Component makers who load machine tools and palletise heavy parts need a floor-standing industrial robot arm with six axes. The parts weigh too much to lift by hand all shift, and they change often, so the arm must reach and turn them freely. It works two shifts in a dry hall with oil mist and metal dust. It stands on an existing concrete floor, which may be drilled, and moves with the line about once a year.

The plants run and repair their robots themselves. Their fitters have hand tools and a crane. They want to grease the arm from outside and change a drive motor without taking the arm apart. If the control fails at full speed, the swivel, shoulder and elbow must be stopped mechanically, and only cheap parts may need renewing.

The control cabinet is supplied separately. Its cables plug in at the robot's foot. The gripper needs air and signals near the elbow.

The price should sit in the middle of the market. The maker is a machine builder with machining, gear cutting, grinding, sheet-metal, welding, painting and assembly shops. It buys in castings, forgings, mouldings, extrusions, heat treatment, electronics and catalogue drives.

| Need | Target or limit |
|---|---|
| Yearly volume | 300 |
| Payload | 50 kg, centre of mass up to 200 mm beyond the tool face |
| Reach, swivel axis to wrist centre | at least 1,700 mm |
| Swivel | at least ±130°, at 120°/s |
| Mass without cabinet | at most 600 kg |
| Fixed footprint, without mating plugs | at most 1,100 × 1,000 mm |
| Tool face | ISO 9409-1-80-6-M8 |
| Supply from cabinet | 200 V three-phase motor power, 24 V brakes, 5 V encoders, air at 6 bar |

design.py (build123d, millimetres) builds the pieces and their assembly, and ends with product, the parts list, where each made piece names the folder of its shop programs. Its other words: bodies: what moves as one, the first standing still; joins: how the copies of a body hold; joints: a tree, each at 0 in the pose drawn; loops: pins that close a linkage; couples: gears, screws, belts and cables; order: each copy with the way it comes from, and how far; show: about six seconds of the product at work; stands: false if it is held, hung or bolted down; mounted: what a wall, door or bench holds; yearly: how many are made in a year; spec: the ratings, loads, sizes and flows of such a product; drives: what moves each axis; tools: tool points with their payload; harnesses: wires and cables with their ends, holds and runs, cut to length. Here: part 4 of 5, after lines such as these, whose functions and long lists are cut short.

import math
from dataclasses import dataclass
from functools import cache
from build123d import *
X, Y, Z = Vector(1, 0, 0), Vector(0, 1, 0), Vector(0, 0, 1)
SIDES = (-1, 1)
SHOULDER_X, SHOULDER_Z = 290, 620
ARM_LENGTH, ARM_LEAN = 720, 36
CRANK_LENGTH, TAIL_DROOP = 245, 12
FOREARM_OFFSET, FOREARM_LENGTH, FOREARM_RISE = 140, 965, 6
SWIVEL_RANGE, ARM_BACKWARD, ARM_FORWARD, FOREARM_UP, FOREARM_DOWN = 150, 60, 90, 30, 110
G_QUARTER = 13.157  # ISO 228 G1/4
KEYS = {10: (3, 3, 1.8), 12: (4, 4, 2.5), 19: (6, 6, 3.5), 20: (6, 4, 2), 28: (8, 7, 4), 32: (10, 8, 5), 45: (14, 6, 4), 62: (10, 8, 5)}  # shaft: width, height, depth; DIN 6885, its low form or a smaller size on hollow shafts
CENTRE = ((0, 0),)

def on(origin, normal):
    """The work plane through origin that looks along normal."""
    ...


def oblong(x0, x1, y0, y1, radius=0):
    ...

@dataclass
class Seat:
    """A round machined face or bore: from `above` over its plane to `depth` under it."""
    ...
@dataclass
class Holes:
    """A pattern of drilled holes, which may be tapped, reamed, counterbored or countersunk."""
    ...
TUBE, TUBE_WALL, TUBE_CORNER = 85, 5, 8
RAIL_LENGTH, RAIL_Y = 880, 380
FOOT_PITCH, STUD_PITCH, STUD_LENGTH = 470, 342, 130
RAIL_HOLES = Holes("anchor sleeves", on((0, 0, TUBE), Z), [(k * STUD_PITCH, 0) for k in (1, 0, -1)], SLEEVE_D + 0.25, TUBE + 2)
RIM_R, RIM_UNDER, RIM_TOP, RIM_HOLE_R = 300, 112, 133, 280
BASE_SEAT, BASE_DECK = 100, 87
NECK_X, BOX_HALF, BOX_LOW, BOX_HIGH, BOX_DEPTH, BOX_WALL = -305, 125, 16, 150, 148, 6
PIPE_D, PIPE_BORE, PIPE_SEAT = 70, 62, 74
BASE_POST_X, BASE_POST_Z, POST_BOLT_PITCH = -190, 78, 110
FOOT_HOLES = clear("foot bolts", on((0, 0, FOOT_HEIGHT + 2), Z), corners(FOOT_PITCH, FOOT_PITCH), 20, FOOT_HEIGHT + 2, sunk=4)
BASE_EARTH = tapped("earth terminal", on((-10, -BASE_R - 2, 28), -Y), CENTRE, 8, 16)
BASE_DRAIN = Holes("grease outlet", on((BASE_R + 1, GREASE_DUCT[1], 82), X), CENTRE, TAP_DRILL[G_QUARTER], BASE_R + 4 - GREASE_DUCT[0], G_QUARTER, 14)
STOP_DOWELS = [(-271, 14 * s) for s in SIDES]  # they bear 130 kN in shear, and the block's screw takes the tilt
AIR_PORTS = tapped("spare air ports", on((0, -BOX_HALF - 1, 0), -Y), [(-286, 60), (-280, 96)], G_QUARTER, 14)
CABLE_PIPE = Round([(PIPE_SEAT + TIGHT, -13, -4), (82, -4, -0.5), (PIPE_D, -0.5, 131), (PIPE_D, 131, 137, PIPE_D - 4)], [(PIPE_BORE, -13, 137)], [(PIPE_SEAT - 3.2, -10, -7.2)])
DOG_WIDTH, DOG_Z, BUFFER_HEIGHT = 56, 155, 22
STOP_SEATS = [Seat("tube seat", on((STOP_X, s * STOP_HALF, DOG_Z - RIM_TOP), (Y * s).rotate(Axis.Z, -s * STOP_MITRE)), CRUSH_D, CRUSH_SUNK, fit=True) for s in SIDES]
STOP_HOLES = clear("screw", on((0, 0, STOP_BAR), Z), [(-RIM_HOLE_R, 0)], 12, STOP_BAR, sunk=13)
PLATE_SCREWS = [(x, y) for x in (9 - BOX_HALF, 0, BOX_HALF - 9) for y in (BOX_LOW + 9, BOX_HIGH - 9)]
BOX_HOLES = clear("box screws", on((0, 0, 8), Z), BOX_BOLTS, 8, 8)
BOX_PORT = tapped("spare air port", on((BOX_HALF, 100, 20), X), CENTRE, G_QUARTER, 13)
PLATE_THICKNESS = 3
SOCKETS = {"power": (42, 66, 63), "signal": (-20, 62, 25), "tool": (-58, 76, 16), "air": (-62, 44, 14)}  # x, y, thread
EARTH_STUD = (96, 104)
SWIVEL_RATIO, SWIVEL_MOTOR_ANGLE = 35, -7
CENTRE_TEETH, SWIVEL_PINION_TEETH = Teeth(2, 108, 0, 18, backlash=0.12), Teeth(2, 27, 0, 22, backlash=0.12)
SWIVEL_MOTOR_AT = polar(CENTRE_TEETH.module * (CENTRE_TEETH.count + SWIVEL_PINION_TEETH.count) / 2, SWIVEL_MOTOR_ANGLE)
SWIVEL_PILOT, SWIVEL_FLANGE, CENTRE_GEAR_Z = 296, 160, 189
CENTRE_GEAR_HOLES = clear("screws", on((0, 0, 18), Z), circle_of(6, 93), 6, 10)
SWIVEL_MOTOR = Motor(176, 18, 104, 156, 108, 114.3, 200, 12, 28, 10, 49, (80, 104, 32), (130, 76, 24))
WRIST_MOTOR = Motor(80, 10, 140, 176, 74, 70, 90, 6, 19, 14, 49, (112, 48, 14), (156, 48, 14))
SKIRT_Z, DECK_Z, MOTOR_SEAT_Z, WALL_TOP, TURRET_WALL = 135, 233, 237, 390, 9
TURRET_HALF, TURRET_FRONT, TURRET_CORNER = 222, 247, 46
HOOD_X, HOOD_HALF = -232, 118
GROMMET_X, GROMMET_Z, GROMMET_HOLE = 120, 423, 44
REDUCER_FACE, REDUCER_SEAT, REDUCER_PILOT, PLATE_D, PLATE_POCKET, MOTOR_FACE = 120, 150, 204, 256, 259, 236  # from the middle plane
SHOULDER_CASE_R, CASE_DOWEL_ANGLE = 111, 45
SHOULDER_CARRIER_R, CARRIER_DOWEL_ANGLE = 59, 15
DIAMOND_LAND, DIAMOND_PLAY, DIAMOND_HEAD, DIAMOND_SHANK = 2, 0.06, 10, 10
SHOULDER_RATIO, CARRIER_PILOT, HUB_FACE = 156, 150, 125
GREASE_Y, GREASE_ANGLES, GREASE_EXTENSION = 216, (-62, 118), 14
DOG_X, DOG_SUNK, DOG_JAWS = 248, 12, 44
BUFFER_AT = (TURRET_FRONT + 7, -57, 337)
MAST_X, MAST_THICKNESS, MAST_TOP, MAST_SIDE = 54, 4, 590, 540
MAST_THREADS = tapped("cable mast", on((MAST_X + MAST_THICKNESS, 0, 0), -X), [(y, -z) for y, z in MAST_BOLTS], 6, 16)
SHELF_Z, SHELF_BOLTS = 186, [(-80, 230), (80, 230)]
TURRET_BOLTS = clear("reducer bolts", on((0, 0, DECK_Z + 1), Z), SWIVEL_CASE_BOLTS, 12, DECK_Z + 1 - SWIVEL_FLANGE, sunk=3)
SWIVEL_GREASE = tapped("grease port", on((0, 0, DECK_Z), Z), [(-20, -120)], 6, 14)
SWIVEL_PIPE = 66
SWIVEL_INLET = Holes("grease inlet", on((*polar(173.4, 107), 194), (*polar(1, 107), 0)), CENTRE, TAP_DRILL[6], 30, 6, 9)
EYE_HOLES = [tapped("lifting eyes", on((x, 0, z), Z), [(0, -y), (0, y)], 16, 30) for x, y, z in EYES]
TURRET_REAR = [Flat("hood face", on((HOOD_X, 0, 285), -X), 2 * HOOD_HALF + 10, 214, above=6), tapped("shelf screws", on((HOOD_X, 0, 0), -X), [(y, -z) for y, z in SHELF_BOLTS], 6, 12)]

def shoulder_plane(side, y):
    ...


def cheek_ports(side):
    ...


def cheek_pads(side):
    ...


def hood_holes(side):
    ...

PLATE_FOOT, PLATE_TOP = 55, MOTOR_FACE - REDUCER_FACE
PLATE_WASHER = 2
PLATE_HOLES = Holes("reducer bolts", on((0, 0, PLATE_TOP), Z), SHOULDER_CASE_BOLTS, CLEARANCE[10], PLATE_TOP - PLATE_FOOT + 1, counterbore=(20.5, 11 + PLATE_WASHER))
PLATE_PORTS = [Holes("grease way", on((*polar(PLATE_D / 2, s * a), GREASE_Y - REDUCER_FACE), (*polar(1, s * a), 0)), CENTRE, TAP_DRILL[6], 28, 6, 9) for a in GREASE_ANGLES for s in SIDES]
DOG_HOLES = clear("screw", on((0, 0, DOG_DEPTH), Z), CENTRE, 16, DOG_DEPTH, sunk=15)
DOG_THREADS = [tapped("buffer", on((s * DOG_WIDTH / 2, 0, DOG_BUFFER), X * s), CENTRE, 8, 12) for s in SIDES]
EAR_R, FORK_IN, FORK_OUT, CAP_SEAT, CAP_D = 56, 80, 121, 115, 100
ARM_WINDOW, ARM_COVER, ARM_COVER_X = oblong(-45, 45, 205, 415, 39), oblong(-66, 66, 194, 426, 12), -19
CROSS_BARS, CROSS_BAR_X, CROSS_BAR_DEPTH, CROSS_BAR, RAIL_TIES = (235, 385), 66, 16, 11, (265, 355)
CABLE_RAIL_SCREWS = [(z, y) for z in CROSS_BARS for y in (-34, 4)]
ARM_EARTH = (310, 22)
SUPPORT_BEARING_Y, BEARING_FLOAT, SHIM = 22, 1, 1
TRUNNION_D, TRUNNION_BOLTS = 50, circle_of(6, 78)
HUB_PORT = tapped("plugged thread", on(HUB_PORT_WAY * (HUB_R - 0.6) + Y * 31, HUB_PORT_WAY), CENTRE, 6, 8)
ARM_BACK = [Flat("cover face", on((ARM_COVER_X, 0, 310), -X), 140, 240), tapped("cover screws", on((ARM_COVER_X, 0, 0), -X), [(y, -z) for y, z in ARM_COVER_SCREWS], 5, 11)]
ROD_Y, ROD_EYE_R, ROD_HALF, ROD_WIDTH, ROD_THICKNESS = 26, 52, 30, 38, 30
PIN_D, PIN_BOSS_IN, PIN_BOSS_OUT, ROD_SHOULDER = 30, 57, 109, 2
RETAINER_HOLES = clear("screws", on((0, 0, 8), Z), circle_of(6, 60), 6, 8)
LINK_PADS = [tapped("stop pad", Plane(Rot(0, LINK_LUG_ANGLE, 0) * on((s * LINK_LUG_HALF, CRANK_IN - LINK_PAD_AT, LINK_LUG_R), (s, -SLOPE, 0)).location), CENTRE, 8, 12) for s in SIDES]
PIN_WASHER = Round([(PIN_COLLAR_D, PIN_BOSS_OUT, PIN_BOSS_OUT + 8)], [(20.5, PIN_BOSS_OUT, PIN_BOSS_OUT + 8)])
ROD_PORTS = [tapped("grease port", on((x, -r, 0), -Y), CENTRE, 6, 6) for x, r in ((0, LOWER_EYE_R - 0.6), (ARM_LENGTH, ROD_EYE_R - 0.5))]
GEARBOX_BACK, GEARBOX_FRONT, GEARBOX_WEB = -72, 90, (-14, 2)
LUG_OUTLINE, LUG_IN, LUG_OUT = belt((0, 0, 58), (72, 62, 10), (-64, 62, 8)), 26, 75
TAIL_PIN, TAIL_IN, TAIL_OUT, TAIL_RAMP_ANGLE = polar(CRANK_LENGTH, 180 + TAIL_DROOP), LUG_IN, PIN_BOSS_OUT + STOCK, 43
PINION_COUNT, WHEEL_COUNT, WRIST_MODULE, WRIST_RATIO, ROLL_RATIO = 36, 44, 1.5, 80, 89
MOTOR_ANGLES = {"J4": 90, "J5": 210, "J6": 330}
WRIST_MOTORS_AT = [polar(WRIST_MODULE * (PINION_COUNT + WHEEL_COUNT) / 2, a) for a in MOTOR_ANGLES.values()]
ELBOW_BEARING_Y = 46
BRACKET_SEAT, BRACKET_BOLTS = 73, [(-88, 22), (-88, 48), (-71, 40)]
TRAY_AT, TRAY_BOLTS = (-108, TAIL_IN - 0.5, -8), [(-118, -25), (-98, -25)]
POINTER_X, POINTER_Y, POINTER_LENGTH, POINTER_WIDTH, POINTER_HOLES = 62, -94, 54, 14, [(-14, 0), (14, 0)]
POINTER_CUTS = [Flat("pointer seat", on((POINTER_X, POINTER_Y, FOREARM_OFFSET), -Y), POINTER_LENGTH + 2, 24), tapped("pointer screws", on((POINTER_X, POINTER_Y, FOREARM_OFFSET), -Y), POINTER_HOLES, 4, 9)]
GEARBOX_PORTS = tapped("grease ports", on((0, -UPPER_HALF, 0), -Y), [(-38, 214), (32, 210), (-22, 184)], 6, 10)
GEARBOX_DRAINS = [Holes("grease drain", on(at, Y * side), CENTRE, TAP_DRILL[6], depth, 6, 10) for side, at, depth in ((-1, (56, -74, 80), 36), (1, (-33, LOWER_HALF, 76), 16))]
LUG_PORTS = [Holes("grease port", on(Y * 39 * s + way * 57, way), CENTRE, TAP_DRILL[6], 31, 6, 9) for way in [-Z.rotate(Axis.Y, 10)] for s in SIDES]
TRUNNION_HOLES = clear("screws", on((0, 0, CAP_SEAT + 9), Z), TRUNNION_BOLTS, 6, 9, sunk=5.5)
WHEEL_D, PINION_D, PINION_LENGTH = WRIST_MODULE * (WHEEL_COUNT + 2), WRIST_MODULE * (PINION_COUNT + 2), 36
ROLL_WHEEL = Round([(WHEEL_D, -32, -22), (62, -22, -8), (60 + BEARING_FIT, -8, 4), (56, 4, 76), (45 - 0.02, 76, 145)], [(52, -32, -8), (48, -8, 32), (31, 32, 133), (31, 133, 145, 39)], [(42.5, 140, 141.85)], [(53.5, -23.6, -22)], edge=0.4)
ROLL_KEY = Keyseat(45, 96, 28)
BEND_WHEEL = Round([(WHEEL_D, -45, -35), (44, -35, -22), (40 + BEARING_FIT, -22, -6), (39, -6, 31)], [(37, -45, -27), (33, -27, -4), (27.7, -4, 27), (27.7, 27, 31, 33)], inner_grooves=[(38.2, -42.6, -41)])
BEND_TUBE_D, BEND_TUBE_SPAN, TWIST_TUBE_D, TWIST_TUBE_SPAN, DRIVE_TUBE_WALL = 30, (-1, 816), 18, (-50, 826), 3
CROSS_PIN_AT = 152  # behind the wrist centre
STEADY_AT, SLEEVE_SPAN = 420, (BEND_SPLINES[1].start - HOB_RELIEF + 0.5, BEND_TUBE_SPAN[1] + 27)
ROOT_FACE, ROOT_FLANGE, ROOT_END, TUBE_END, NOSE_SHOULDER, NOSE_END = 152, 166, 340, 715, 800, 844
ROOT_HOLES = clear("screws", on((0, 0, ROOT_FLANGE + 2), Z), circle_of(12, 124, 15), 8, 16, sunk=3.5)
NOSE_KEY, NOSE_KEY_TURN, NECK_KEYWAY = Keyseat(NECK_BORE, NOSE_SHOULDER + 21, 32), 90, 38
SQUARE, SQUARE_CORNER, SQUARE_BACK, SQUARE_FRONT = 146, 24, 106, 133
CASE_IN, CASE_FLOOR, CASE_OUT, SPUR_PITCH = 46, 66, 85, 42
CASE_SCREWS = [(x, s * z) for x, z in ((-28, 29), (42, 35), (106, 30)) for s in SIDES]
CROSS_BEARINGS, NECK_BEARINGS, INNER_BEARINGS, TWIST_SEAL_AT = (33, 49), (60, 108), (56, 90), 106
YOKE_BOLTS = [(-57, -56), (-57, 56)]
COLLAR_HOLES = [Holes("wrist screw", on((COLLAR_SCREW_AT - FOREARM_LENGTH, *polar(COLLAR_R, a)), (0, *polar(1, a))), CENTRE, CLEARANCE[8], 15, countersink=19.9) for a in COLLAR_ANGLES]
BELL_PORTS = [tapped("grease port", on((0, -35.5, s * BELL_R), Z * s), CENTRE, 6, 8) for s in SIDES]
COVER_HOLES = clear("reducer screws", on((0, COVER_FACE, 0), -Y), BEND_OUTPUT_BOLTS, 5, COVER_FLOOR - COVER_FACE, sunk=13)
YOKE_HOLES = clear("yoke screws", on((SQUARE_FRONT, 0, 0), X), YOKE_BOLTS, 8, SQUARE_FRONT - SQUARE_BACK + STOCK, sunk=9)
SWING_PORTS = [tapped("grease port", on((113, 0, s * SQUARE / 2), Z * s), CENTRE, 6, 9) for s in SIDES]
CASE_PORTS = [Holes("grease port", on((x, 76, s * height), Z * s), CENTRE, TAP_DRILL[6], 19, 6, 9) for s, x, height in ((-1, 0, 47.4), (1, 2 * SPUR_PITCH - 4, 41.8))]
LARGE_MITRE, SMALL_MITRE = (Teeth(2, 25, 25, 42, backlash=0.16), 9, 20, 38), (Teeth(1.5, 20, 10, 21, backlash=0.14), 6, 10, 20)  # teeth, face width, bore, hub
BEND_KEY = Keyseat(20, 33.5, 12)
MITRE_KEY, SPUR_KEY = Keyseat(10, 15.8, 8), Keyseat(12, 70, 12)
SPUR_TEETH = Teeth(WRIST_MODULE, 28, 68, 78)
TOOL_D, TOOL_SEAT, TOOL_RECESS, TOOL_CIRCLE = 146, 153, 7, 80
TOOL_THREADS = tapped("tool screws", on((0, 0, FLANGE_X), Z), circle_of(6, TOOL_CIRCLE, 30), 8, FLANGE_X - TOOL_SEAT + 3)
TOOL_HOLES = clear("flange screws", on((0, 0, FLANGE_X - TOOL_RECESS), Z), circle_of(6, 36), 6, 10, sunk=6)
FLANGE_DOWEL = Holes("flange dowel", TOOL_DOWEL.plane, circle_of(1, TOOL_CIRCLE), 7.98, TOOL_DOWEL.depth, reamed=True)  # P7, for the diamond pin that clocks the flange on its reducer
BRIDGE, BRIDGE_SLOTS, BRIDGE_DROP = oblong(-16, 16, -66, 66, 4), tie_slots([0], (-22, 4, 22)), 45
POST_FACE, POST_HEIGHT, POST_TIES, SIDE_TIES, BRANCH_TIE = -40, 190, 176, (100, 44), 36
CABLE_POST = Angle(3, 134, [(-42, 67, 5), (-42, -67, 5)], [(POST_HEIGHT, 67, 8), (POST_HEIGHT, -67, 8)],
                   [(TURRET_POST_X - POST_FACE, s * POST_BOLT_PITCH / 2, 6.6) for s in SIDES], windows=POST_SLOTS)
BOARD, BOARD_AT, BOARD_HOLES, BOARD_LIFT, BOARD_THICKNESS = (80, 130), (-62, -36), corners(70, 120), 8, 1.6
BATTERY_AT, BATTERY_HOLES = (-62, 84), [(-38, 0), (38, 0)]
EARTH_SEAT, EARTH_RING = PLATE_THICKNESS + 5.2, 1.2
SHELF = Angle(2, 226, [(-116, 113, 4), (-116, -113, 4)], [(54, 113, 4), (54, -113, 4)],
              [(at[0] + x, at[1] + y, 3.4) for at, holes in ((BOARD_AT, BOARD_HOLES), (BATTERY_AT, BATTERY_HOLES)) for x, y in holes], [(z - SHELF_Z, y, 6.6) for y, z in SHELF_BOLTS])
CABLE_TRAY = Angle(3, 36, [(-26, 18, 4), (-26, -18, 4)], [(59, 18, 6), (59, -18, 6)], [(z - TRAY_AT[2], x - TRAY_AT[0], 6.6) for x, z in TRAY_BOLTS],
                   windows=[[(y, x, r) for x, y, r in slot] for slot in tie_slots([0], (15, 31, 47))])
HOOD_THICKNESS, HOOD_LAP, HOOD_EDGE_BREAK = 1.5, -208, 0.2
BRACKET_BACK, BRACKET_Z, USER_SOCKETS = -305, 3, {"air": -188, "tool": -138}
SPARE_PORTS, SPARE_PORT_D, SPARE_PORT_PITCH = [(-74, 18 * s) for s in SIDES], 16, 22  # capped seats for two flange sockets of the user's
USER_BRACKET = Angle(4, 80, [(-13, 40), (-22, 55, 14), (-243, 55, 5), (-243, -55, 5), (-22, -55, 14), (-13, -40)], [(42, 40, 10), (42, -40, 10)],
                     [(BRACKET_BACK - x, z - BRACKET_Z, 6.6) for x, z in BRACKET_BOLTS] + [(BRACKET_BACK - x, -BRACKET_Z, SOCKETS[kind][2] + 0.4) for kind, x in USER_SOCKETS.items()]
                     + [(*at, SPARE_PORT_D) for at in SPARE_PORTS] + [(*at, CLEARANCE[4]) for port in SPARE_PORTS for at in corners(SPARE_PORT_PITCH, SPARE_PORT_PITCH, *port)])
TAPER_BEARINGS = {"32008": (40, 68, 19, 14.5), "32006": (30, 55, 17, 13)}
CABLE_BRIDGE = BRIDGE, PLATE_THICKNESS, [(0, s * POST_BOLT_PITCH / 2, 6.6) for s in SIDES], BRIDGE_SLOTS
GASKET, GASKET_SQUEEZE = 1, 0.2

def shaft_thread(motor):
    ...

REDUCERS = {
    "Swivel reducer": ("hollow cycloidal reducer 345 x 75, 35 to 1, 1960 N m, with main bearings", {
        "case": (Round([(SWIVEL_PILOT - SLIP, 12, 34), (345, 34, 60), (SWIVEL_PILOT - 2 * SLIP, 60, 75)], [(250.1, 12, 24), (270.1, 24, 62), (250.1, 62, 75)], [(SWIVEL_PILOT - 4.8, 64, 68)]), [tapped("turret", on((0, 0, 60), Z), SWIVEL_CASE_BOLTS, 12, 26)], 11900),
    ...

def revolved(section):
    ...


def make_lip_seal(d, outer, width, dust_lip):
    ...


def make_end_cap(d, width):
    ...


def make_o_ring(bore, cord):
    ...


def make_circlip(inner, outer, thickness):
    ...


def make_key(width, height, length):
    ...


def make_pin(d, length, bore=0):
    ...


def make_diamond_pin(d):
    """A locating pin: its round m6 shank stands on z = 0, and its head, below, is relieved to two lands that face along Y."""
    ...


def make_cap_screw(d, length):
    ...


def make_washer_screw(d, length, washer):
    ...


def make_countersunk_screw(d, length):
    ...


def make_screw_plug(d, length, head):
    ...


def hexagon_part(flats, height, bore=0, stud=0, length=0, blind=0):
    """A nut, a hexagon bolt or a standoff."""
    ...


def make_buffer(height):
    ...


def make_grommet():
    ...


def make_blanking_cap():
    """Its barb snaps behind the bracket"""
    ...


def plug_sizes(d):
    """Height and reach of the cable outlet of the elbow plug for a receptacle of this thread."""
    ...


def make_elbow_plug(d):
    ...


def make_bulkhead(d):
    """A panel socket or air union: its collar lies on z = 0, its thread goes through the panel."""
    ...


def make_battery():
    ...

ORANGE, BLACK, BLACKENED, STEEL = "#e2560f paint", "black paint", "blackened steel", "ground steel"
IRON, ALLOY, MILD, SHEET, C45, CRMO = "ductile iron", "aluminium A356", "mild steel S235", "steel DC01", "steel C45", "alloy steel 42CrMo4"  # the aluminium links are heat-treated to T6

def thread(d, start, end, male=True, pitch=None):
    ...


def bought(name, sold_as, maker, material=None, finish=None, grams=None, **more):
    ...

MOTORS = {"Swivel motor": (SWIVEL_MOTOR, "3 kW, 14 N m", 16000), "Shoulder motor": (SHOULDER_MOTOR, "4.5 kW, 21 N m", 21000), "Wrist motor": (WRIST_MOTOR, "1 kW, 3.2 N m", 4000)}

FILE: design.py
for d, outer in ((6, 11), (8, 15)):
    bought(f"Toothed washer M{d}", f"serrated lock washer DIN 6798 A {d + 0.4}", (revolved, oblong(d / 2 + 0.2, outer / 2, 0, 1)), "spring steel", "zinc steel")
bought("Plate washer", "hardened washer ISO 7089 10, 300 HV", (revolved, oblong(5.25, 10, 0, PLATE_WASHER)), "steel", BLACKENED, 3.6)
bought("Port plug", "screw plug DIN 908 G1/4", (make_screw_plug, G_QUARTER, 8, 18), "steel", "zinc steel", 14, threads=[thread(G_QUARTER, -8, 0)])
bought("Buffer", f"urethane stop buffer 32 x {BUFFER_HEIGHT} with M8 stud", (make_buffer, BUFFER_HEIGHT), "rubber", "black rubber", 35, threads=[thread(8, -10, 0)])
bought("Grommet", "rubber grommet for a 44 hole, bore 26", (make_grommet,), "rubber", "black rubber", 18)
bought("Blanking cap", f"snap-in blanking cap for a {SPARE_PORT_D} hole", (make_blanking_cap,), "LDPE", "#b3261e plastic", 2)
bought("Rod eye cap", "rubber-covered sealing cap 55 x 7", (make_end_cap, 55, 7), "rubber", ORANGE, 22)
bought("Backup battery", "lithium battery pack 3.6 V 8.5 Ah, primary, in a holder with fuse and lead", (make_battery,), "ABS", "black plastic", 75)
bought("Collar screw", "ISO10642 M8x20", (make_countersunk_screw, 8, 20), finish=ORANGE)
bought("Dowel", "ISO2338 8x20", (make_pin, 8, 20))
bought("Cross pin", "spring pin ISO 8752 4 x 18", (make_pin, 4, TWIST_TUBE_D, 2.4), "spring steel", BLACKENED, 1)
bought("Hardened dowel", "hardened dowel pin ISO 8734 10 x 20", (make_pin, 10, 20), "steel", STEEL, 12)
for d, grams in ((8, 6), (10, 9)):
    bought(f"Diamond pin {d}", f"hardened locating pin {d} x {DIAMOND_HEAD + DIAMOND_SHANK} with diamond head {d - DIAMOND_PLAY:g} and press-fit shank", (make_diamond_pin, d), "steel", STEEL, grams)
for d, length, washer in ((4, 8, 14), (6, 16, 26), (8, 16, 36)):
    bought(f"End screw M{d}", f"socket screw M{d} x {length} with captive {washer} washer and locking patch", (make_washer_screw, d, length, washer), "steel", BLACKENED, round(washer ** 2 / 45), threads=[thread(d, -length, 0)])
for d, kind in ((32, "7-pole power, 23 A"), (24, "7-pole encoder"), (14, "7-pole compact, 9 A")):
    bought(f"Elbow plug {d}", f"sealed circular elbow plug M{d}, {kind}", (make_elbow_plug, d), "aluminium", "#4b4d3c paint" if d > 20 else "black plastic", round(d ** 2 / 8), threads=[thread(d, -6, 0, False, 1)])
for kind, sold_as, finish in (("power", "circular panel socket M63, 38 crimp contacts, 23 A 500 V", "#4b4d3c paint"), ("signal", "circular panel socket M25, 20 crimp contacts", "#4b4d3c paint"),
                              ("tool", "circular panel socket M16, 12 crimp contacts", "grey steel"), ("air", "bulkhead push-in air union M14 for 6 mm hose", "#1f7f78 plastic")):
    d = SOCKETS[kind][2]
    bought(f"{kind.title()} socket", sold_as, (make_bulkhead, d), "brass", finish, round(d ** 2 / 10), threads=[thread(d, -14, 0, pitch=1.5)])
    bought(f"{kind.title()} socket nut", f"panel nut M{d} x 1.5", (hexagon_part, d + 6, 4, d), "brass", "nickel", round(d / 2), threads=[thread(d, 0, 4, False, 1.5)])


# ================================================================ frames of the links
def frame(origin, normal, turn_by=0):
    return on(origin, normal).location * Rot(0, 0, turn_by)


def point(place, *at):
    return tuple(round(v, 4) for v in (place * Pos(*(at or (0, 0, 0)))).position)


def heading(place, way=Z):
    return tuple(round(v, 8) for v in (place * Pos(Vector(way).normalized())).position - place.position)


def along(z, turn_by=0):
    return Pos(0, 0, z) * Rot(0, 0, turn_by)


def meshing(toward, wheel_turn, wheel_count, count):
    """How far a gear is turned to mesh with a wheel from which it lies in the direction `toward`."""
    return toward + 180 + 180 / count - (wheel_turn - toward) * wheel_count / count


FLIP = Rot(180, 0, 0)
ROBOT = Pos(0, 0, TUBE)
SHOULDER = ROBOT * Pos(SHOULDER_X, 0, SHOULDER_Z)
ARM = SHOULDER * Rot(0, -ARM_LEAN, 0)
CRANK = SHOULDER * Rot(0, -FOREARM_RISE - TAIL_DROOP, 0)
ROD = Pos(point(CRANK, -CRANK_LENGTH, ROD_Y, 0)) * frame((0, 0, 0), Y, -90 - ARM_LEAN)
ELBOW = Pos(point(ARM, 0, 0, ARM_LENGTH)) * Rot(0, -FOREARM_RISE, 0)
FOREARM = ELBOW * frame((0, 0, FOREARM_OFFSET), X)
WRIST = ELBOW * Pos(FOREARM_LENGTH, 0, FOREARM_OFFSET)
BOX = ROBOT * frame((NECK_X, 0, 0), -X, 180)
PANEL = BOX * along(BOX_DEPTH + PLATE_THICKNESS)
SHELF_PLACE = ROBOT * Pos(HOOD_X, 0, SHELF_Z)
BRACKET = ELBOW * frame((BRACKET_BACK, -BRACKET_SEAT - USER_BRACKET.thickness, BRACKET_Z), Y, 180)
BEND_AXIS, TWIST_AXIS = WRIST * frame((0, 0, 0), -Y), WRIST * frame((0, 0, 0), X)
SPUR_AXES = [WRIST * frame((k * SPUR_PITCH, 0, 0), Y, turn_by) for k, turn_by in enumerate((9, meshing(0, 9, SPUR_TEETH.count, SPUR_TEETH.count), 9))]

# ================================================================ assembly, in the order of work
PLACES, BODIES, JOINS, STEPS, OUTLETS = {}, {"base": []}, [], [[]], {}


def copy_of(piece, body, place):
    PLACES.setdefault(piece, []).append(place)
    BODIES.setdefault(body, []).append(f"{piece}-{len(PLACES[piece])}")
    return BODIES[body][-1]


def move(place, way, travel):
    return tuple(travel * v for v in heading(place, way))


def way_in(place, way, travel, approach):
    """Straight in; where other pieces stand over that way, `approach` leads from its start to the outside."""
    out = heading(place, way)
    return {"path": [[travel * share for share in out], list(approach)]} if approach else {"from": out, "travel": travel}


def step(names, place, way, travel, approach=None):
    STEPS[-1].append({"put": names, **(way_in(place, way, travel, approach) if STEPS[-1] else {})})


def put(piece, body, *places, way=Z, travel=40, approach=None, **joined):
    """One step: copies of a piece come from `way`, in their own frame, and are joined to the copies named."""
    names = [copy_of(piece, body, place) for place in places]
    step(names, places[0], way, travel, approach)
    JOINS.extend([name, other, how] for name in names for how, other in joined.items())
    return names[0]


def put_unit(unit, parts, way=Z, travel=100):
    names = [copy_of(f"{unit} {part}", body, place) for part, (body, place) in parts.items()]
    step(names, next(iter(parts.values()))[1], way, travel)
    return names


def begin_group():
    STEPS.append([])


def end_group(name, place, way, travel, approach=None):
    steps = STEPS.pop()
    first = not STEPS[-1]
    STEPS[-1] += [{"group": name, "steps": steps}, {"put": ["@" + name], **({} if first else way_in(place, way, travel, approach))}]


def screws(d, length, body, place, holes, finish=BLACKENED):
    name = bought(f"{ {ORANGE: 'Painted screw', BLACKENED: 'Screw'}.get(finish, 'Bright screw')} M{d}x{length}", f"ISO4762 M{d}x{length}", (make_cap_screw, d, length), finish=finish)
    seats = holes.seats() if isinstance(holes, Holes) else [Pos(*at[:2]) for at in holes]
    return put(name, body, *[place * seat for seat in seats], travel=length + 20)


def bearing(number, place, inner_body, outer_body, way=Z, travel=60, shaft=None, housing=None):
    inner, outer = put_unit(f"Bearing {number}", {"inner ring": (inner_body, place), "outer ring": (outer_body, place)}, way, travel)
    JOINS.extend([ring, seat, "press"] for ring, seat in ((inner, shaft), (outer, housing)) if seat)


def lip_seal(sizes, body, place, housing, way=-Z, travel=30, dust_lip=False):
    name = bought("Lip seal {}x{}x{}".format(*sizes), "rotary shaft seal {} x {} x {}, type {}, nbr".format(*sizes, "AS" if dust_lip else "A"), (make_lip_seal, *sizes, dust_lip), "rubber", "black rubber", round(sizes[1] / 5))
    put(name, body, place, way=way, travel=travel, press=housing)


def o_ring(groove, body, place, way=Z):
    bore, cord = round(groove[0], 1), 3 if groove[2] - groove[1] > 3.5 else 2
    put(bought(f"O ring {bore:g}x{cord}", f"ORING {bore:g}x{cord}", (make_o_ring, bore, cord)), body, place * along((groove[1] + groove[2]) / 2), way=way, travel=70)


def face_rings(name, parts):
    for part, (body, place) in parts.items():
        for groove in REDUCERS[name][1][part][1]:
            if isinstance(groove, Seat):
                cord = round(groove.depth / 0.8)
                bore = round((groove.d + groove.island) / 2 - cord)
                put(bought(f"O ring {bore}x{cord}", f"ORING {bore}x{cord}", (make_o_ring, bore, cord)), body, place * groove.plane.location * along(cord / 2 - groove.depth))


def circlip(size, groove, thickness, body, place, holder, way=Z):
    inside = groove > size
    band = (size * 0.9, groove) if inside else (groove, size * 1.16)
    name = bought(f"Circlip {size} {'internal' if inside else 'external'}", f"circlip DIN {472 if inside else 471} {size} x {thickness}", (make_circlip, *band, thickness), "spring steel", BLACKENED, round(size ** 2 * thickness / 500, 1), flexible=True)
    put(name, body, place, way=way, travel=70, snap=holder)


def snap_ring(size, groove, body, place, holder):
    """A ring without lugs, which leaves room for the wheel that runs inside it."""
    name = bought(f"Snap ring {size}", f"snap ring without lugs SB {size}, 2.3 x 1.5, for bores", (make_circlip, groove - 4.6, groove, 1.5), "spring steel", BLACKENED, round(size / 13), flexible=True)
    put(name, body, place, way=-Z, travel=70, snap=holder)


def earth_stud(body, place):
    """A screw through a plate, with a toothed washer on bare metal under its head, and a nut for the lead's ring to lie on."""
    put("Toothed washer M6", body, place)
    stud = screws(6, 20, body, place * along(1), CENTRE, "zinc steel")
    put("Nut M6", body, place * along(-PLATE_THICKNESS) * FLIP)
    return stud


def earth_nut(body, place):
    """The second nut clamps the ring against the first."""
    put("Nut M6", body, place * along(-EARTH_SEAT - EARTH_RING) * FLIP, travel=120)


def cable_bridge(body, place):
    put("Bridge standoff", body, *[place * Pos(x, y) for x, y, _ in CABLE_BRIDGE[2]], travel=90)
    put("Cable bridge", body, place * along(BRIDGE_DROP))
    screws(6, 12, body, place * along(BRIDGE_DROP + PLATE_THICKNESS), CABLE_BRIDGE[2])


def key(seat, body, place):
    width, height, depth = KEYS[seat.shaft]
    sizes = f"{width}x{height}x{seat.length}"
    name = bought(f"Key {sizes}", f"parallel key DIN 6885 A {sizes}", (make_key, width, height, seat.length), C45, STEEL, round(width * height * seat.length / 135, 1))
    put(name, body, place * Pos(seat.shaft / 2 - depth, 0, seat.middle), way=X, travel=30)


def reducer(name, parts, sealed, way=Z, travel=150, ring_way=Z, pins=()):
    """A reducer gets its O-rings and diamond pins on the bench, and goes in whole."""
    begin_group()
    names = put_unit(name, parts)
    o_ring(REDUCERS[name][1][sealed][0].grooves[0], *parts[sealed], ring_way)
    face_rings(name, parts)
    for d, part, radius, angle, z in pins:
        put(f"Diamond pin {d}", parts[part][0], parts[part][1] * along(z, angle) * Pos(radius, 0), way=-Z, press=names[list(parts).index(part)])
    end_group(names[0].lower(), parts["case"][1], way, travel)


def servo(name, axis, body, place, rotor, screw_length, plug_turns, pinion=None, travel=90):
    """A motor gets its O-ring and pinion on the bench, goes in on its spigot, and takes two plugs and four screws, set with thread sealant."""
    motor = MOTORS[name][0]
    begin_group()
    housing, _, _, encoder = put_unit(name, {"housing": (body, place), "rotor": (f"{axis} rotor", rotor), "brake": (body, place), "encoder": (body, place)})
    o_ring((motor.spigot - 3.2, -3.4, -0.6), body, place, -Z)
    if pinion:
        step([copy_of(pinion[0], f"{axis} rotor", rotor * pinion[1])], rotor, -Z, 60)
        put(f"End screw M{shaft_thread(motor).tap}", f"{axis} rotor", rotor * along(-motor.reach - 1) * FLIP)
    end_group(f"{axis} motor", place, Z, travel)
    screws(motor.bolt, screw_length, body, place * along(motor.flange), motor.bolts)
    for kind, holder, (z, height, d), turn_by in zip(("power", "signal"), (housing, encoder), (motor.power, motor.signal), plug_turns):
        mouth, (rise, reach) = place * frame((0, -height, z), -Y, turn_by), plug_sizes(d)
        plug = copy_of(f"Elbow plug {d}", body, mouth)
        STEPS[-1].append({"put": [plug], "path": [move(mouth, Z, 12), (0, 0, 160), (0, -120, 0), (0, 0, 320)]} if axis == "J1" else {"put": [plug], "from": heading(mouth, Z), "travel": 12})
        OUTLETS[axis, kind] = {"on": holder, "drawn": plug, "by": "M23 7" if d > 20 else "M17 7", "at": point(mouth, reach, 0, rise), "out": heading(mouth, X), "keyed": "insert turned to its own key position", "fitted_in_place": True}


def bulkhead(kind, body, place, panel):
    put(f"{kind.title()} socket", body, place)
    put(f"{kind.title()} socket nut", body, place * along(-panel) * FLIP, travel=18)


# The skid: MIG-welded, painted, and anchored to the floor, since the loaded arm would tip it.
begin_group()
for k, s in enumerate(SIDES):
    tube = put("Skid cross tube", "base", Pos(s * FOOT_PITCH / 2, 0, 0) * Rot(0, 0, 90), travel=100)
    put("Skid bush", "base", *[Pos(s * FOOT_PITCH / 2, t * FOOT_PITCH / 2, 0) for t in SIDES], travel=100, weld=tube)
    rail = put("Skid rail", "base", Pos(0, s * RAIL_Y, 0), way=Y * s)
    JOINS += [[rail, f"Skid cross tube-{n}", "weld"] for n in (1, 2)]
    put("Anchor sleeve", "base", *[Pos(x, s * RAIL_Y, 0) for x, _ in RAIL_HOLES.at], travel=100, weld=rail)
put("Anchor rod", "base", *[at * along(STUD_LENGTH) for at in PLACES["Anchor sleeve"]], travel=100)
put("Anchor nut", "base", *[at * along(TUBE) for at in PLACES["Anchor sleeve"]], travel=60)
end_group("skid", ROBOT, Z, 0)

# The robot is built and wired on a trestle that leaves the underside of its base open. All socket screws are of class 12.9.
begin_group()
begin_group()
put("Base", "base", ROBOT)
begin_group()
put("Cable pipe", "base", ROBOT * along(BASE_SEAT), press="Base-1")
o_ring(CABLE_PIPE.grooves[0], "base", ROBOT * along(BASE_SEAT), -Z)
end_group("cable pipe", ROBOT, Z, 60)
put("Pipe bush", "base", ROBOT * along(BASE_SEAT + CABLE_PIPE.ends[0]) * FLIP, press="Cable pipe-1")
cable_bridge("base", ROBOT * frame((BASE_POST_X, 0, BASE_POST_Z), -Z, 180))
put("Toothed washer M8", "base", ROBOT * BASE_EARTH.seats()[0])
screws(8, 12, "base", ROBOT * BASE_EARTH.seats(1)[0], CENTRE, "zinc steel")
for ports in (AIR_PORTS, BASE_DRAIN):
    put("Port plug", "base", *[ROBOT * seat for seat in ports.seats()])
end_group("base", ROBOT, Z, 80)
put("Connector box", "base", BOX)
screws(8, 20, "base", BOX, BOX_HOLES)
put("Port plug", "base", BOX * BOX_PORT.seats()[0])
put("Hardened dowel", "base", *[ROBOT * Pos(*at, RIM_TOP - 12) for at in STOP_DOWELS], press="Base-1")
begin_group()
put("Stop block", "base", ROBOT * along(RIM_TOP))
for seat in STOP_SEATS:
    put("Crush tube", "base", ROBOT * along(RIM_TOP) * seat.plane.location, press="Stop block-1")
end_group("swivel stop", ROBOT, Z, 40)
screws(12, 45, "base", ROBOT * along(RIM_TOP), STOP_HOLES)

# J1: swivel
swivel = ROBOT * along(BASE_SEAT)
reducer("Swivel reducer", {"case": ("turret", swivel), "carrier": ("base", swivel), "input": ("J1 centre gear", swivel)}, "case")
screws(12, 70, "base", swivel, REDUCERS["Swivel reducer"][1]["carrier"][1][0])
put("Centre gear", "J1 centre gear", ROBOT * along(CENTRE_GEAR_Z), travel=70)
screws(6, 20, "J1 centre gear", ROBOT * along(CENTRE_GEAR_Z), CENTRE_GEAR_HOLES)
begin_group()
put("Turret", "turret", ROBOT)
lip_seal((PIPE_D, 90, 10), "turret", ROBOT * along(230.5) * FLIP, "Turret-1", Z, 110)
put("Lifting eye", "turret", *[ROBOT * seat * along(0, turn_by) for holes, turns in zip(EYE_HOLES, ((25, 70), (20, 20))) for seat, turn_by in zip(holes.seats(), turns)])
end_group("turret", ROBOT, Z, 130)
screws(12, 90, "turret", ROBOT, TURRET_BOLTS)
put("Grease plug", "turret", ROBOT * SWIVEL_GREASE.seats()[0])
put("Swivel grease pipe", "turret", ROBOT * SWIVEL_INLET.seats()[0], travel=90)
put("Grease nipple", "turret", ROBOT * SWIVEL_INLET.seats(SWIVEL_PIPE)[0], travel=20)
SWIVEL_ROTOR = ROBOT * Pos(*SWIVEL_MOTOR_AT) * along(MOTOR_SEAT_Z, meshing(SWIVEL_MOTOR_ANGLE, 0, CENTRE_TEETH.count, SWIVEL_PINION_TEETH.count))
servo("Swivel motor", "J1", "turret", ROBOT * Pos(*SWIVEL_MOTOR_AT) * along(MOTOR_SEAT_Z, 180), SWIVEL_ROTOR, 30, (0, 0), ("Swivel pinion", along(-SWIVEL_MOTOR.reach - 1)), 600)
put("Pipe bush", "base", ROBOT * along(BASE_SEAT + CABLE_PIPE.ends[1]), press="Cable pipe-1")
put("Cable post", "turret", ROBOT * Pos(POST_FACE, 0, MOTOR_SEAT_Z), travel=200)
screws(6, 10, "turret", ROBOT * Pos(POST_FACE, 0, MOTOR_SEAT_Z + CABLE_POST.thickness), CABLE_POST.foot_holes)
dog = ROBOT * frame((DOG_X, 0, DOG_Z), X)
put("Stop dog", "turret", dog, travel=60)
screws(16, 60, "turret", dog, DOG_HOLES)
for seat in [dog * holes.seats()[0] for holes in DOG_THREADS] + [ROBOT * frame(BUFFER_AT, X)]:
    put("Buffer", "turret", seat, travel=20)
for s in SIDES:
    for pad in cheek_pads(s):
        put("Stop pad", "turret", ROBOT * pad.seats()[0] * FLIP, way=-Z, travel=20)
    put("Grommet", "turret", ROBOT * frame((GROMMET_X, s * TURRET_HALF, GROMMET_Z), Y * s), travel=20, snap="Turret-1")

# The encoder junction board and its battery, on the turret's back
begin_group()
put("Board shelf", "turret", SHELF_PLACE)
board, battery = (SHELF_PLACE * Pos(*at, SHELF.thickness) for at in (BOARD_AT, BATTERY_AT))
put("Board standoff", "turret", *[board * Pos(*at) for at in BOARD_HOLES])
put("Nut M3", "turret", *[board * Pos(*at, -SHELF.thickness) * FLIP for at in BOARD_HOLES])
put("Junction board", "turret", board * along(BOARD_LIFT))
screws(3, 6, "turret", board * along(BOARD_LIFT + BOARD_THICKNESS), BOARD_HOLES)
put("Backup battery", "turret", battery)
screws(3, 8, "turret", battery * along(2), BATTERY_HOLES)
put("Nut M3", "turret", *[battery * Pos(*at, -SHELF.thickness) * FLIP for at in BATTERY_HOLES])
end_group("board shelf", ROBOT, -X, 40)
screws(6, 12, "turret", ROBOT * Pos(-SHELF.thickness, 0, 0), TURRET_REAR[1])

# J2 and J3: lower arm and crank are joined on the bench, hung between the cheeks, and take a reducer from each side.
begin_group()
put("Lower arm", "lower arm", ARM)
put("Bright plug", "lower arm", ARM * HUB_PORT.seats()[0], travel=20)
cable_rail = ARM * frame((CROSS_BAR_X, 0, 0), -X, -90)
begin_group()
put("Cable rail", "lower arm", cable_rail)
ARM_EARTH_SCREW = earth_stud("lower arm", cable_rail * Pos(*ARM_EARTH) * FLIP)
end_group("cable rail", cable_rail, Z, 120)
screws(5, 12, "lower arm", cable_rail * along(PLATE_THICKNESS), CABLE_RAIL_SCREWS)
# The support bearing's outer ring slides in the arm, so that the two reducers alone set the width; its C4 clearance takes up the play of their pilots.
begin_group()
put("Crank", "crank", CRANK)
for pad in LINK_PADS:
    put("Stop pad", "crank", CRANK * pad.seats()[0] * FLIP, way=-Z, travel=20)
bearing("6016", ARM * frame((0, SUPPORT_BEARING_Y, 0), Y), "crank", "lower arm", -Z, shaft="Crank-1")
end_group("crank", CRANK, Y, 110)
retainer = CRANK * frame((0, SUPPORT_BEARING_Y, 0), -Y)
STEPS[-1].append({"put": [copy_of("Bearing retainer", "crank", retainer)], "path": [(0, -30, 0), move(ARM, -Z, 220)]})
screws(6, 20, "crank", retainer, RETAINER_HOLES, ORANGE)
end_group("arm and crank", ROBOT, Z, 320)
SHOULDER_ROTORS = {}

for s, axis, link, place, screw_length, plug_turns in ((-1, "J2", "lower arm", ARM, 100, (205, 200)), (1, "J3", "crank", CRANK, 90, (-25, -20))):
    fixed, moving = ROBOT * shoulder_plane(s, REDUCER_FACE).location * along(0, 90 + 90 * s), place * frame((0, s * REDUCER_FACE, 0), Y * s)
    reducer("Shoulder reducer", {"case": ("turret", fixed), "carrier": (link, moving), "input": (f"{axis} rotor", fixed)}, "case",
            pins=[(8, "carrier", SHOULDER_CARRIER_R, CARRIER_DOWEL_ANGLE, 0), (10, "case", SHOULDER_CASE_R, CASE_DOWEL_ANGLE, REDUCER_SEAT - REDUCER_FACE)])
    screws(12, screw_length, link, moving, REDUCERS["Shoulder reducer"][1]["carrier"][1][0])
    begin_group()
    put("Motor plate", "turret", fixed)
    for spare in PLATE_PORTS[s > 0::2]:
        put("Flush plug", "turret", fixed * spare.seats(-0.5)[0])
    end_group(f"{axis} motor plate", fixed, Z, 80)
    put("Plate washer", "turret", *[fixed * seat for seat in PLATE_HOLES.seats()])
    screws(10, 90, "turret", fixed * along(PLATE_WASHER), PLATE_HOLES)
    SHOULDER_ROTORS[axis] = fixed * along(PLATE_TOP)
    servo("Shoulder motor", axis, "turret", SHOULDER_ROTORS[axis], SHOULDER_ROTORS[axis], 35, plug_turns)
    for piece, port in zip(("Grease plug", "Grease nipple"), cheek_ports(s)):
        put("Grease extension", "turret", ROBOT * port.seats(-GREASE_EXTENSION)[0], travel=30)
        put(piece, "turret", ROBOT * port.seats()[0], travel=20)

# The elbow housing, with the three wheels that run inside one another and the roll reducer
WHEEL_TURNS = {"J4": 0, "J5": 180, "J6": 0}
roll = FOREARM * along(GEARBOX_FRONT)
begin_group()
put("Elbow housing", "elbow housing", ELBOW)
for s in SIDES:
    lug = ELBOW * frame((0, 0, 0), Y * s)
    bearing("32008", lug * along(ELBOW_BEARING_Y), "lower arm", "elbow housing", housing="Elbow housing-1")
    lip_seal((TRUNNION_D, 68, 8), "elbow housing", lug * along(LUG_OUT - 8.5), "Elbow housing-1", Z)  # lip outward, so that spent grease gets out
put("Grease nipple", "elbow housing", *[ELBOW * port.seats()[0] for port in LUG_PORTS], travel=20)
put("Pin bush", "elbow housing", ELBOW * frame((TAIL_PIN[0], 0, TAIL_PIN[1]), Y), way=-Z, travel=70, press="Elbow housing-1")
begin_group()
put("Roll wheel", "J4 wheel", FOREARM)
for z in (-15, -22):
    bearing("6808", FOREARM * along(z), "J5 shaft", "J4 wheel", -Z, shaft="Bend wheel-1")
snap_ring(52, ROLL_WHEEL.inner_grooves[0][0], "J4 wheel", FOREARM * along(-23.5), "Roll wheel-1")
put("Bend wheel", "J5 shaft", FOREARM * along(0, WHEEL_TURNS["J5"]), way=-Z, travel=70)
for z in (-34, -41):
    bearing("6805", FOREARM * along(z), "J6 shaft", "J5 shaft", -Z, shaft="Twist wheel-1")
snap_ring(37, BEND_WHEEL.inner_grooves[0][0], "J5 shaft", FOREARM * along(-42.5), "Bend wheel-1")
put("Twist wheel", "J6 shaft", FOREARM, way=-Z)
bearing("6812", FOREARM * along(-8), "J4 wheel", "elbow housing", travel=170, shaft="Roll wheel-1", housing="Elbow housing-1")
key(ROLL_KEY, "J4 wheel", FOREARM)
end_group("wrist wheels", FOREARM, Z, 170)
reducer("Roll reducer", {"case": ("elbow housing", roll), "output": ("forearm", roll), "input": ("J4 wheel", roll)}, "case", ring_way=-Z)
screws(8, 65, "elbow housing", roll, REDUCERS["Roll reducer"][1]["case"][1][0])
circlip(45, 42.5, 1.75, "J4 wheel", FOREARM * along(140), "Roll wheel-1")
for piece, seat in zip(("Grease plug", "Grease plug", "Grease nipple"), GEARBOX_PORTS.seats()):
    put(piece, "elbow housing", ELBOW * seat, travel=20)
for drain in GEARBOX_DRAINS:
    put("Grease plug", "elbow housing", ELBOW * drain.seats()[0], travel=20)
pointer = ELBOW * POINTER_CUTS[0].plane.location
put("Roll pointer", "elbow housing", pointer)
screws(4, 10, "elbow housing", pointer * along(PLATE_THICKNESS), POINTER_HOLES)
tray = ELBOW * frame(TRAY_AT, -Y, 90)
put("Cable tray", "elbow housing", tray)
screws(6, 12, "elbow housing", tray * along(CABLE_TRAY.thickness), CABLE_TRAY.foot_holes)
end_group("elbow", ARM, Z, 220)
# The shoulder of each trunnion bears on its cone. The shim under its flange is ground to give the preload.
for s in SIDES:
    trunnion = ARM * frame((0, 0, ARM_LENGTH), Y * s)
    put("Trunnion shim", "lower arm", trunnion * along(CAP_SEAT - SHIM))
    put("Elbow trunnion", "lower arm", trunnion, travel=90)
    screws(6, 16, "lower arm", trunnion, TRUNNION_HOLES)

# The link rod: two taper roller bearings back to back in each eye, on a pin that stands out from crank and tail. The ring between the cones is picked for their preload.
eyes = [("crank", ROD), ("elbow housing", ROD * Pos(ARM_LENGTH, 0, 0))]
cone_back = ROD_SHOULDER + TAPER_BEARINGS["32006"][2]
begin_group()
put("Link rod", "link rod", ROD)
put("Funnel nipple", "link rod", *[ROD * port.seats()[0] for port in ROD_PORTS], travel=20)
for link, eye in eyes:
    bearing("32006", eye * FLIP * along(ROD_SHOULDER), link, "link rod", housing="Link rod-1")
    put("Rod pin", link, eye * along(-cone_back), way=-Z, travel=140)
    put("Preload ring", link, eye, travel=110)
    bearing("32006", eye * along(ROD_SHOULDER), link, "link rod", travel=110, housing="Link rod-1")
    put("Pin spacer", link, eye * along(cone_back), travel=90)
    lip_seal((40, 55, 7), "link rod", eye * along(ROD_HALF - 7.5), "Link rod-1", Z, 90)  # lip outward, as at the elbow
end_group("link rod", ROD, -Z, 95, (-500, 0, 0))
for link, eye in eyes:
    put("Pin washer", link, eye * along(-ROD_Y))
    put("Pin lock nut", link, eye * along(PIN_WASHER.ends[1] - ROD_Y), travel=30)
    put("Rod eye cap", "link rod", eye * along(-ROD_HALF), way=-Z, travel=20, press="Link rod-1")
put("Cable mast", "turret", ROBOT * frame((MAST_X, 0, 0), X), way=-Z, travel=20)
screws(6, 16, "turret", ROBOT * Pos(-MAST_THICKNESS, 0, 0), MAST_THREADS)

# J4: the forearm is welded on a mandrel. TIG roots and MIG seams fill its two bevels and are dressed flush; it is stress-relieved, and only then are its flange and nose machined in line.
begin_group()
put("Forearm root", "forearm", FOREARM)
put("Forearm tube", "forearm", FOREARM, weld="Forearm root-1")
put("Forearm nose", "forearm", FOREARM, weld="Forearm tube-1")
end_group("forearm", FOREARM, Z, 30)
screws(8, 30, "forearm", FOREARM, ROOT_HOLES, ORANGE)
key(NOSE_KEY, "forearm", FOREARM * along(0, NOSE_KEY_TURN))


def cross_shaft(body, holder, housing, axis):
    """A cross shaft with its mitre gear and bearings goes into its bore as a cartridge."""
    begin_group()
    shaft = put("Cross shaft", body, axis)
    for z, way in zip(CROSS_BEARINGS, (-Z, Z)):
        bearing("6003", axis * along(z), body, holder, way, shaft=shaft)
    for seat in (MITRE_KEY, SPUR_KEY):
        key(seat, body, axis)
    small_mitre(body, axis)
    end_group(body, axis, Z, 90)
    circlip(35, 37, 1.5, holder, axis * along(CROSS_BEARINGS[1] + 10), housing)


def small_mitre(body, axis):
    put("Small mitre gear", body, axis, way=-Z)
    put("End screw M4", body, axis * along(SMALL_MITRE[0].start) * FLIP)


# J5 and J6: the wrist is built on the bench, and slides into the forearm with its two drive tubes, while their wheels are turned by hand through the motor bores.
bend_shaft, twist_shaft = (FOREARM * along(FOREARM_LENGTH, WHEEL_TURNS[axis]) * FLIP for axis in ("J5", "J6"))
begin_group()
put("Wrist housing", "forearm", WRIST)
put("Seal sleeve", "forearm", SPUR_AXES[0], glue="Wrist housing-1")  # retaining compound
cross_shaft("J6 centre shaft", "forearm", "Wrist housing-1", SPUR_AXES[0])
begin_group()
put("Bend shaft", "J5 shaft", bend_shaft)
for z, way in zip(NECK_BEARINGS, (-Z, Z)):
    bearing("6908", bend_shaft * along(z), "J5 shaft", "forearm", way, shaft="Bend shaft-1")
# A shim ring backs the seal, and pushes it into its seat as the shafts go in.
put("Shim 50", "forearm", bend_shaft * along(NECK_BEARINGS[0]) * FLIP, travel=60)
lip_seal((40, 55, 7), "forearm", bend_shaft * along(NECK_BEARINGS[0] - SHIM) * FLIP, "Wrist housing-1", Z, 60)
key(BEND_KEY, "J5 shaft", bend_shaft)
put("Large mitre gear", "J5 shaft", bend_shaft, way=-Z)
circlip(20, 19, 1.2, "J5 shaft", bend_shaft * along(23.8), "Bend shaft-1", -Z)
begin_group()
put("Twist shaft", "J6 shaft", twist_shaft)
for z, way in zip(INNER_BEARINGS, (-Z, Z)):
    bearing("6901", twist_shaft * along(z), "J6 shaft", "J5 shaft", way, 80, shaft="Twist shaft-1")
key(MITRE_KEY, "J6 shaft", twist_shaft)
end_group("twist shaft", twist_shaft, Z, 130)
circlip(24, 25.2, 1.2, "J5 shaft", bend_shaft * along(96), "Bend shaft-1")
lip_seal((12, 24, 7), "J5 shaft", bend_shaft * along(TWIST_SEAL_AT) * FLIP, "Bend shaft-1", travel=80)
small_mitre("J6 shaft", twist_shaft)
put("Twist drive tube", "J6 shaft", FOREARM, way=-Z)
put("Cross pin", "J6 shaft", twist_shaft * frame((-TWIST_TUBE_D / 2, 0, CROSS_PIN_AT), X), press="Twist shaft-1")
bearing("MR2418", FOREARM * along(STEADY_AT), "J6 shaft", "J5 shaft", -Z, 500)
JOINS.append(["Bearing MR2418 inner ring-1", "Twist drive tube-1", "glue"])  # retaining compound
put("Spline sleeve", "J5 shaft", FOREARM * along(0, WHEEL_TURNS["J5"]), way=-Z, travel=930)
put("Bend drive tube", "J5 shaft", FOREARM * along(0, WHEEL_TURNS["J5"]), way=-Z, travel=930)
end_group("wrist shafts", bend_shaft, Z, 180)
put("Shim 50", "forearm", FOREARM * along(NOSE_END), way=-Z, travel=920)
begin_group()
bend_parts = {"case": ("forearm", BEND_AXIS), "output": ("swing body", BEND_AXIS), "input": ("J5 input", BEND_AXIS)}
put_unit("Bend reducer", bend_parts)
o_ring(REDUCERS["Bend reducer"][1]["case"][0].grooves[0], "forearm", BEND_AXIS, -Z)
face_rings("Bend reducer", bend_parts)
put("Large mitre gear", "J5 input", BEND_AXIS, way=-Z)
put("End screw M6", "J5 input", BEND_AXIS * along(LARGE_MITRE[0].start) * FLIP)
end_group("bend reducer", BEND_AXIS, Z, 60)
screws(6, 35, "forearm", BEND_AXIS, REDUCERS["Bend reducer"][1]["case"][1][0])
begin_group()
put("Swing body", "swing body", WRIST)
lip_seal((55, 65, 8), "swing body", SPUR_AXES[0] * along(CASE_IN + 1), "Swing body-1", Z, 50, dust_lip=True)
put("Idler pin", "swing body", SPUR_AXES[1], press="Swing body-1")
cross_shaft("J6 front shaft", "swing body", "Swing body-1", SPUR_AXES[2])
end_group("swing body", WRIST, Y, 150)
bearing("6810", SPUR_AXES[0] * along(CASE_FLOOR - 10), "forearm", "swing body", shaft="Wrist housing-1", housing="Swing body-1")
put("Wrist cover", "swing body", WRIST, way=-Y, travel=60)
screws(5, 16, "swing body", WRIST, COVER_HOLES, ORANGE)
put("Dowel", "swing body", WRIST * frame((SQUARE_BACK - 10, YOKE_BOLTS[0][0], 0), X), travel=50, press="Wrist cover-1")
screws(8, 35, "swing body", WRIST, YOKE_HOLES, ORANGE)
begin_group()
put("Idler gear", "J6 idler", SPUR_AXES[1])
bearing("6001", SPUR_AXES[1] * along(70), "swing body", "J6 idler", housing="Idler gear-1")
end_group("idler", SPUR_AXES[1], Z, 30)
for body, axis in zip(("J6 centre shaft", "swing body", "J6 front shaft"), SPUR_AXES):
    if body != "swing body":
        put("Wrist spur gear", body, axis)
    put("End screw M4", body, axis * along(SPUR_TEETH.end))
put("Lid gasket", "swing body", WRIST * frame((0, CASE_OUT, 0), Y))
lid = WRIST * frame((0, CASE_OUT + GASKET - GASKET_SQUEEZE, 0), Y)
put("Gear lid", "swing body", lid)
screws(4, 10, "swing body", lid * along(PLATE_THICKNESS), CASE_SCREWS)
twist = TWIST_AXIS * along(SQUARE_FRONT)
begin_group()
put_unit("Twist reducer", {"case": ("swing body", twist), "output": ("tool flange", twist), "input": ("J6 input", twist)})
o_ring(REDUCERS["Twist reducer"][1]["case"][0].grooves[0], "swing body", twist, -Z)
small_mitre("J6 input", TWIST_AXIS * along(2 * SPUR_PITCH))
end_group("twist reducer", twist, Z, 60)
screws(5, 20, "swing body", twist, REDUCERS["Twist reducer"][1]["case"][1][0])
# The diamond pin is pressed into the flange on the bench and slides into the reducer, so no pressing force crosses its bearing.
begin_group()
put("Tool flange", "tool flange", TWIST_AXIS)
put("Diamond pin 8", "tool flange", TWIST_AXIS * Pos(*FLANGE_DOWEL.at[0], TOOL_SEAT), way=-Z, press="Tool flange-1")
end_group("tool flange", TWIST_AXIS, Z, 40)
screws(6, 16, "tool flange", TWIST_AXIS, TOOL_HOLES)
# The tool's six screws are parked half in, until a tool of 10 mm goes under their heads.
screws(8, 20, "tool flange", TWIST_AXIS * along(10), TOOL_THREADS, "zinc steel")
# Each of the three gear rooms has a nipple below, and on top a plug that is taken out while it is greased.
for body, (inlet, outlet), plug in (("forearm", BELL_PORTS, "Grease plug"), ("swing body", CASE_PORTS, "Grease plug"), ("swing body", SWING_PORTS, "Flush plug")):
    put("Funnel nipple", body, WRIST * inlet.seats()[0], travel=20)
    put(plug, body, WRIST * outlet.seats()[0], travel=20)
end_group("wrist", FOREARM, Z, 920)
# The neck slides onto its pilot cold, and the key clocks it. Six screws close the collar on the pilot, which then holds 400 N m; at J4's peak the rest puts 100 MPa on the key.
for hole in COLLAR_HOLES:
    put("Collar screw", "forearm", WRIST * hole.seats(-1)[0])

# The wrist motors and the user's bracket
WRIST_ROTORS = {}
pinion_foot = -WRIST_MOTOR.collar - PINION_LENGTH
for (axis, toward), at, socket_turn, plug_turns, pinion in zip(MOTOR_ANGLES.items(), WRIST_MOTORS_AT, (-90, 180, 180), ((55, 70), (-110, -130), (-70, -50)), (
        ("End pinion", along(pinion_foot)), ("Middle pinion", along(pinion_foot)), ("End pinion", along(-WRIST_MOTOR.collar) * FLIP))):
    seat = FOREARM * Pos(*at, GEARBOX_BACK)
    WRIST_ROTORS[axis] = seat * along(0, meshing(toward, WHEEL_TURNS[axis], WHEEL_COUNT, PINION_COUNT)) * FLIP
    servo("Wrist motor", axis, "elbow housing", seat * along(0, socket_turn) * FLIP, WRIST_ROTORS[axis], 20, plug_turns, pinion)
begin_group()
put("User bracket", "elbow housing", BRACKET)
for kind, x in USER_SOCKETS.items():
    bulkhead(kind, "elbow housing", BRACKET * Pos(BRACKET_BACK - x, -BRACKET_Z) * FLIP, USER_BRACKET.thickness)
put("Blanking cap", "elbow housing", *[BRACKET * Pos(*at) * FLIP for at in SPARE_PORTS], travel=20, snap="User bracket-1")
end_group("user bracket", BRACKET, -Z, 70)
screws(6, 12, "elbow housing", ELBOW * frame((0, -BRACKET_SEAT - USER_BRACKET.thickness, 0), -Y), BRACKET_BOLTS, ORANGE)
WIRED_AFTER = STEPS[-1][-1]["put"][-1]

# With the harnesses laid, the covers are closed and the robot is lifted onto its skid.
begin_group()
put("Connector plate", "base", BOX * along(BOX_DEPTH))
for kind, (x, y, _) in SOCKETS.items():
    bulkhead(kind, "base", PANEL * Pos(x, y), PLATE_THICKNESS)
EARTH_SCREW = earth_stud("base", PANEL * Pos(*EARTH_STUD))
earth_nut("base", PANEL * Pos(*EARTH_STUD))
end_group("connector panel", BOX, Z, 40)
screws(5, 12, "base", PANEL, PLATE_SCREWS)
earth_nut("lower arm", cable_rail * Pos(*ARM_EARTH) * FLIP)
put("Arm cover", "lower arm", ARM * frame((ARM_COVER_X, 0, 0), -X, 180))
screws(5, 12, "lower arm", ARM * Pos(-PLATE_THICKNESS, 0, 0), ARM_BACK[1], ORANGE)
put("Hood", "turret", ROBOT, way=-X, travel=160)
for s in SIDES:
    screws(6, 12, "turret", ROBOT * Pos(0, s * HOOD_THICKNESS, 0), hood_holes(s))
end_group("robot", ROBOT, Z, 80)
for s in SIDES:
    put("Foot bolt", "base", *[ROBOT * seat for seat in FOOT_HOLES.seats() if s * seat.position.Y > 0], travel=80, approach=(0, 300 * s, 0))


# ================================================================ motion
def hinge(name, carrier, body, place, way=Z, span=None, **more):
    return {"name": name, "type": "hinge", "on": carrier, "moves": body, "at": point(place), "axis": heading(place, way), **({"range": span} if span else {}), **more}


def geared(follower, driver, ratio, *between):
    return {"follows": follower, "drive": driver, "ratio": ratio, "between": between, **({"unit": True} if "reducer" in between[0] else {})}


JOINTS = [
    hinge("J1", "base", "turret", swivel, Z, (-SWIVEL_RANGE, SWIVEL_RANGE)),
    hinge("J2", "turret", "lower arm", SHOULDER, Y, (ARM_LEAN - ARM_BACKWARD, ARM_LEAN + ARM_FORWARD), after={"J3": 36}),
    hinge("J3", "turret", "crank", SHOULDER, Y, (FOREARM_RISE - FOREARM_UP, FOREARM_RISE + FOREARM_DOWN), after={"J2": 64}),
    hinge("elbow", "lower arm", "elbow housing", ELBOW, Y),
    hinge("crank pin", "crank", "link rod", ROD),
    hinge("J4", "elbow housing", "forearm", roll, Z, (-300, 300)),
    hinge("J5", "forearm", "swing body", WRIST, Y, (-125, 125)),
    hinge("J6", "swing body", "tool flange", twist, Z, (-360, 360)),
    *[hinge(body, carrier, body, place, way) for body, carrier, place, way in (
        ("J1 centre gear", "turret", swivel, Z), ("J1 rotor", "turret", SWIVEL_ROTOR, Z), ("J2 rotor", "turret", SHOULDER_ROTORS["J2"], -Z), ("J3 rotor", "turret", SHOULDER_ROTORS["J3"], Z),
        ("J4 wheel", "elbow housing", FOREARM, Z), ("J5 input", "forearm", BEND_AXIS, -Z), ("J5 shaft", "forearm", bend_shaft, -Z), ("J6 input", "swing body", twist, Z),
        ("J6 front shaft", "swing body", SPUR_AXES[2], Z), ("J6 idler", "swing body", SPUR_AXES[1], Z), ("J6 centre shaft", "forearm", SPUR_AXES[0], Z), ("J6 shaft", "forearm", twist_shaft, -Z),
        *[(f"{axis} rotor", "elbow housing", place, -Z) for axis, place in WRIST_ROTORS.items()])]]
SPUR_RATIO = -WHEEL_COUNT / PINION_COUNT

COUPLES = [
    geared("J1 centre gear", "J1", SWIVEL_RATIO, "Swivel reducer input-1", "Swivel reducer carrier-1"),
    geared("J1 rotor", "J1 centre gear", -CENTRE_TEETH.count / SWIVEL_PINION_TEETH.count, "Swivel pinion-1", "Centre gear-1"),
    geared("J2 rotor", "J2", SHOULDER_RATIO, "Shoulder reducer input-1", "Shoulder reducer carrier-1"),
    geared("J3 rotor", "J3", SHOULDER_RATIO, "Shoulder reducer input-2", "Shoulder reducer carrier-2"),
    geared("J4 wheel", "J4", -ROLL_RATIO, "Roll reducer input-1", "Roll reducer output-1"),
    geared("J4 rotor", "J4 wheel", SPUR_RATIO, "End pinion-1", "Roll wheel-1"),
    geared("J5 input", "J5", -WRIST_RATIO, "Bend reducer input-1", "Bend reducer output-1"),
    geared("J5 shaft", "J5 input", -1, "Large mitre gear-1", "Large mitre gear-2"),
    geared("J5 rotor", "J5 shaft", SPUR_RATIO, "Middle pinion-1", "Bend wheel-1"),
    geared("J6 input", "J6", -WRIST_RATIO, "Twist reducer input-1", "Twist reducer output-1"),
    geared("J6 front shaft", "J6 input", -1, "Small mitre gear-3", "Small mitre gear-4"),
    geared("J6 idler", "J6 front shaft", -1, "Idler gear-1", "Wrist spur gear-2"),
    geared("J6 centre shaft", "J6 idler", -1, "Wrist spur gear-1", "Idler gear-1"),
    geared("J6 shaft", "J6 centre shaft", 1, "Small mitre gear-2", "Small mitre gear-1"),
    geared("J6 rotor", "J6 shaft", SPUR_RATIO, "End pinion-2", "Twist wheel-1")]
# With 50 kg at 200 from the flange, weight asks at most 1000 N m of J2 and 870 of J3, since the rod takes the forearm's moment to J3.
DRIVES = [{"joint": axis, "by": [f"{motor} motor housing-{n}", f"{motor} motor rotor-{n}"], "rated": rated, "peak": peak, "speed": speed, "brake": True, **more} for axis, motor, n, rated, peak, speed, more in (
    ("J1", "Swivel", 1, 1500, 3600, 140, {}), ("J2", "Shoulder", 1, 1600, 4000, 120, {}), ("J3", "Shoulder", 2, 1600, 3000, 120, {}),
    ("J4", "Wrist", 1, 225, 600, 230, {}), ("J5", "Wrist", 2, 220, 500, 230, {"with": "J4"}), ("J6", "Wrist", 3, 120, 300, 300, {"with": "J5"}))]
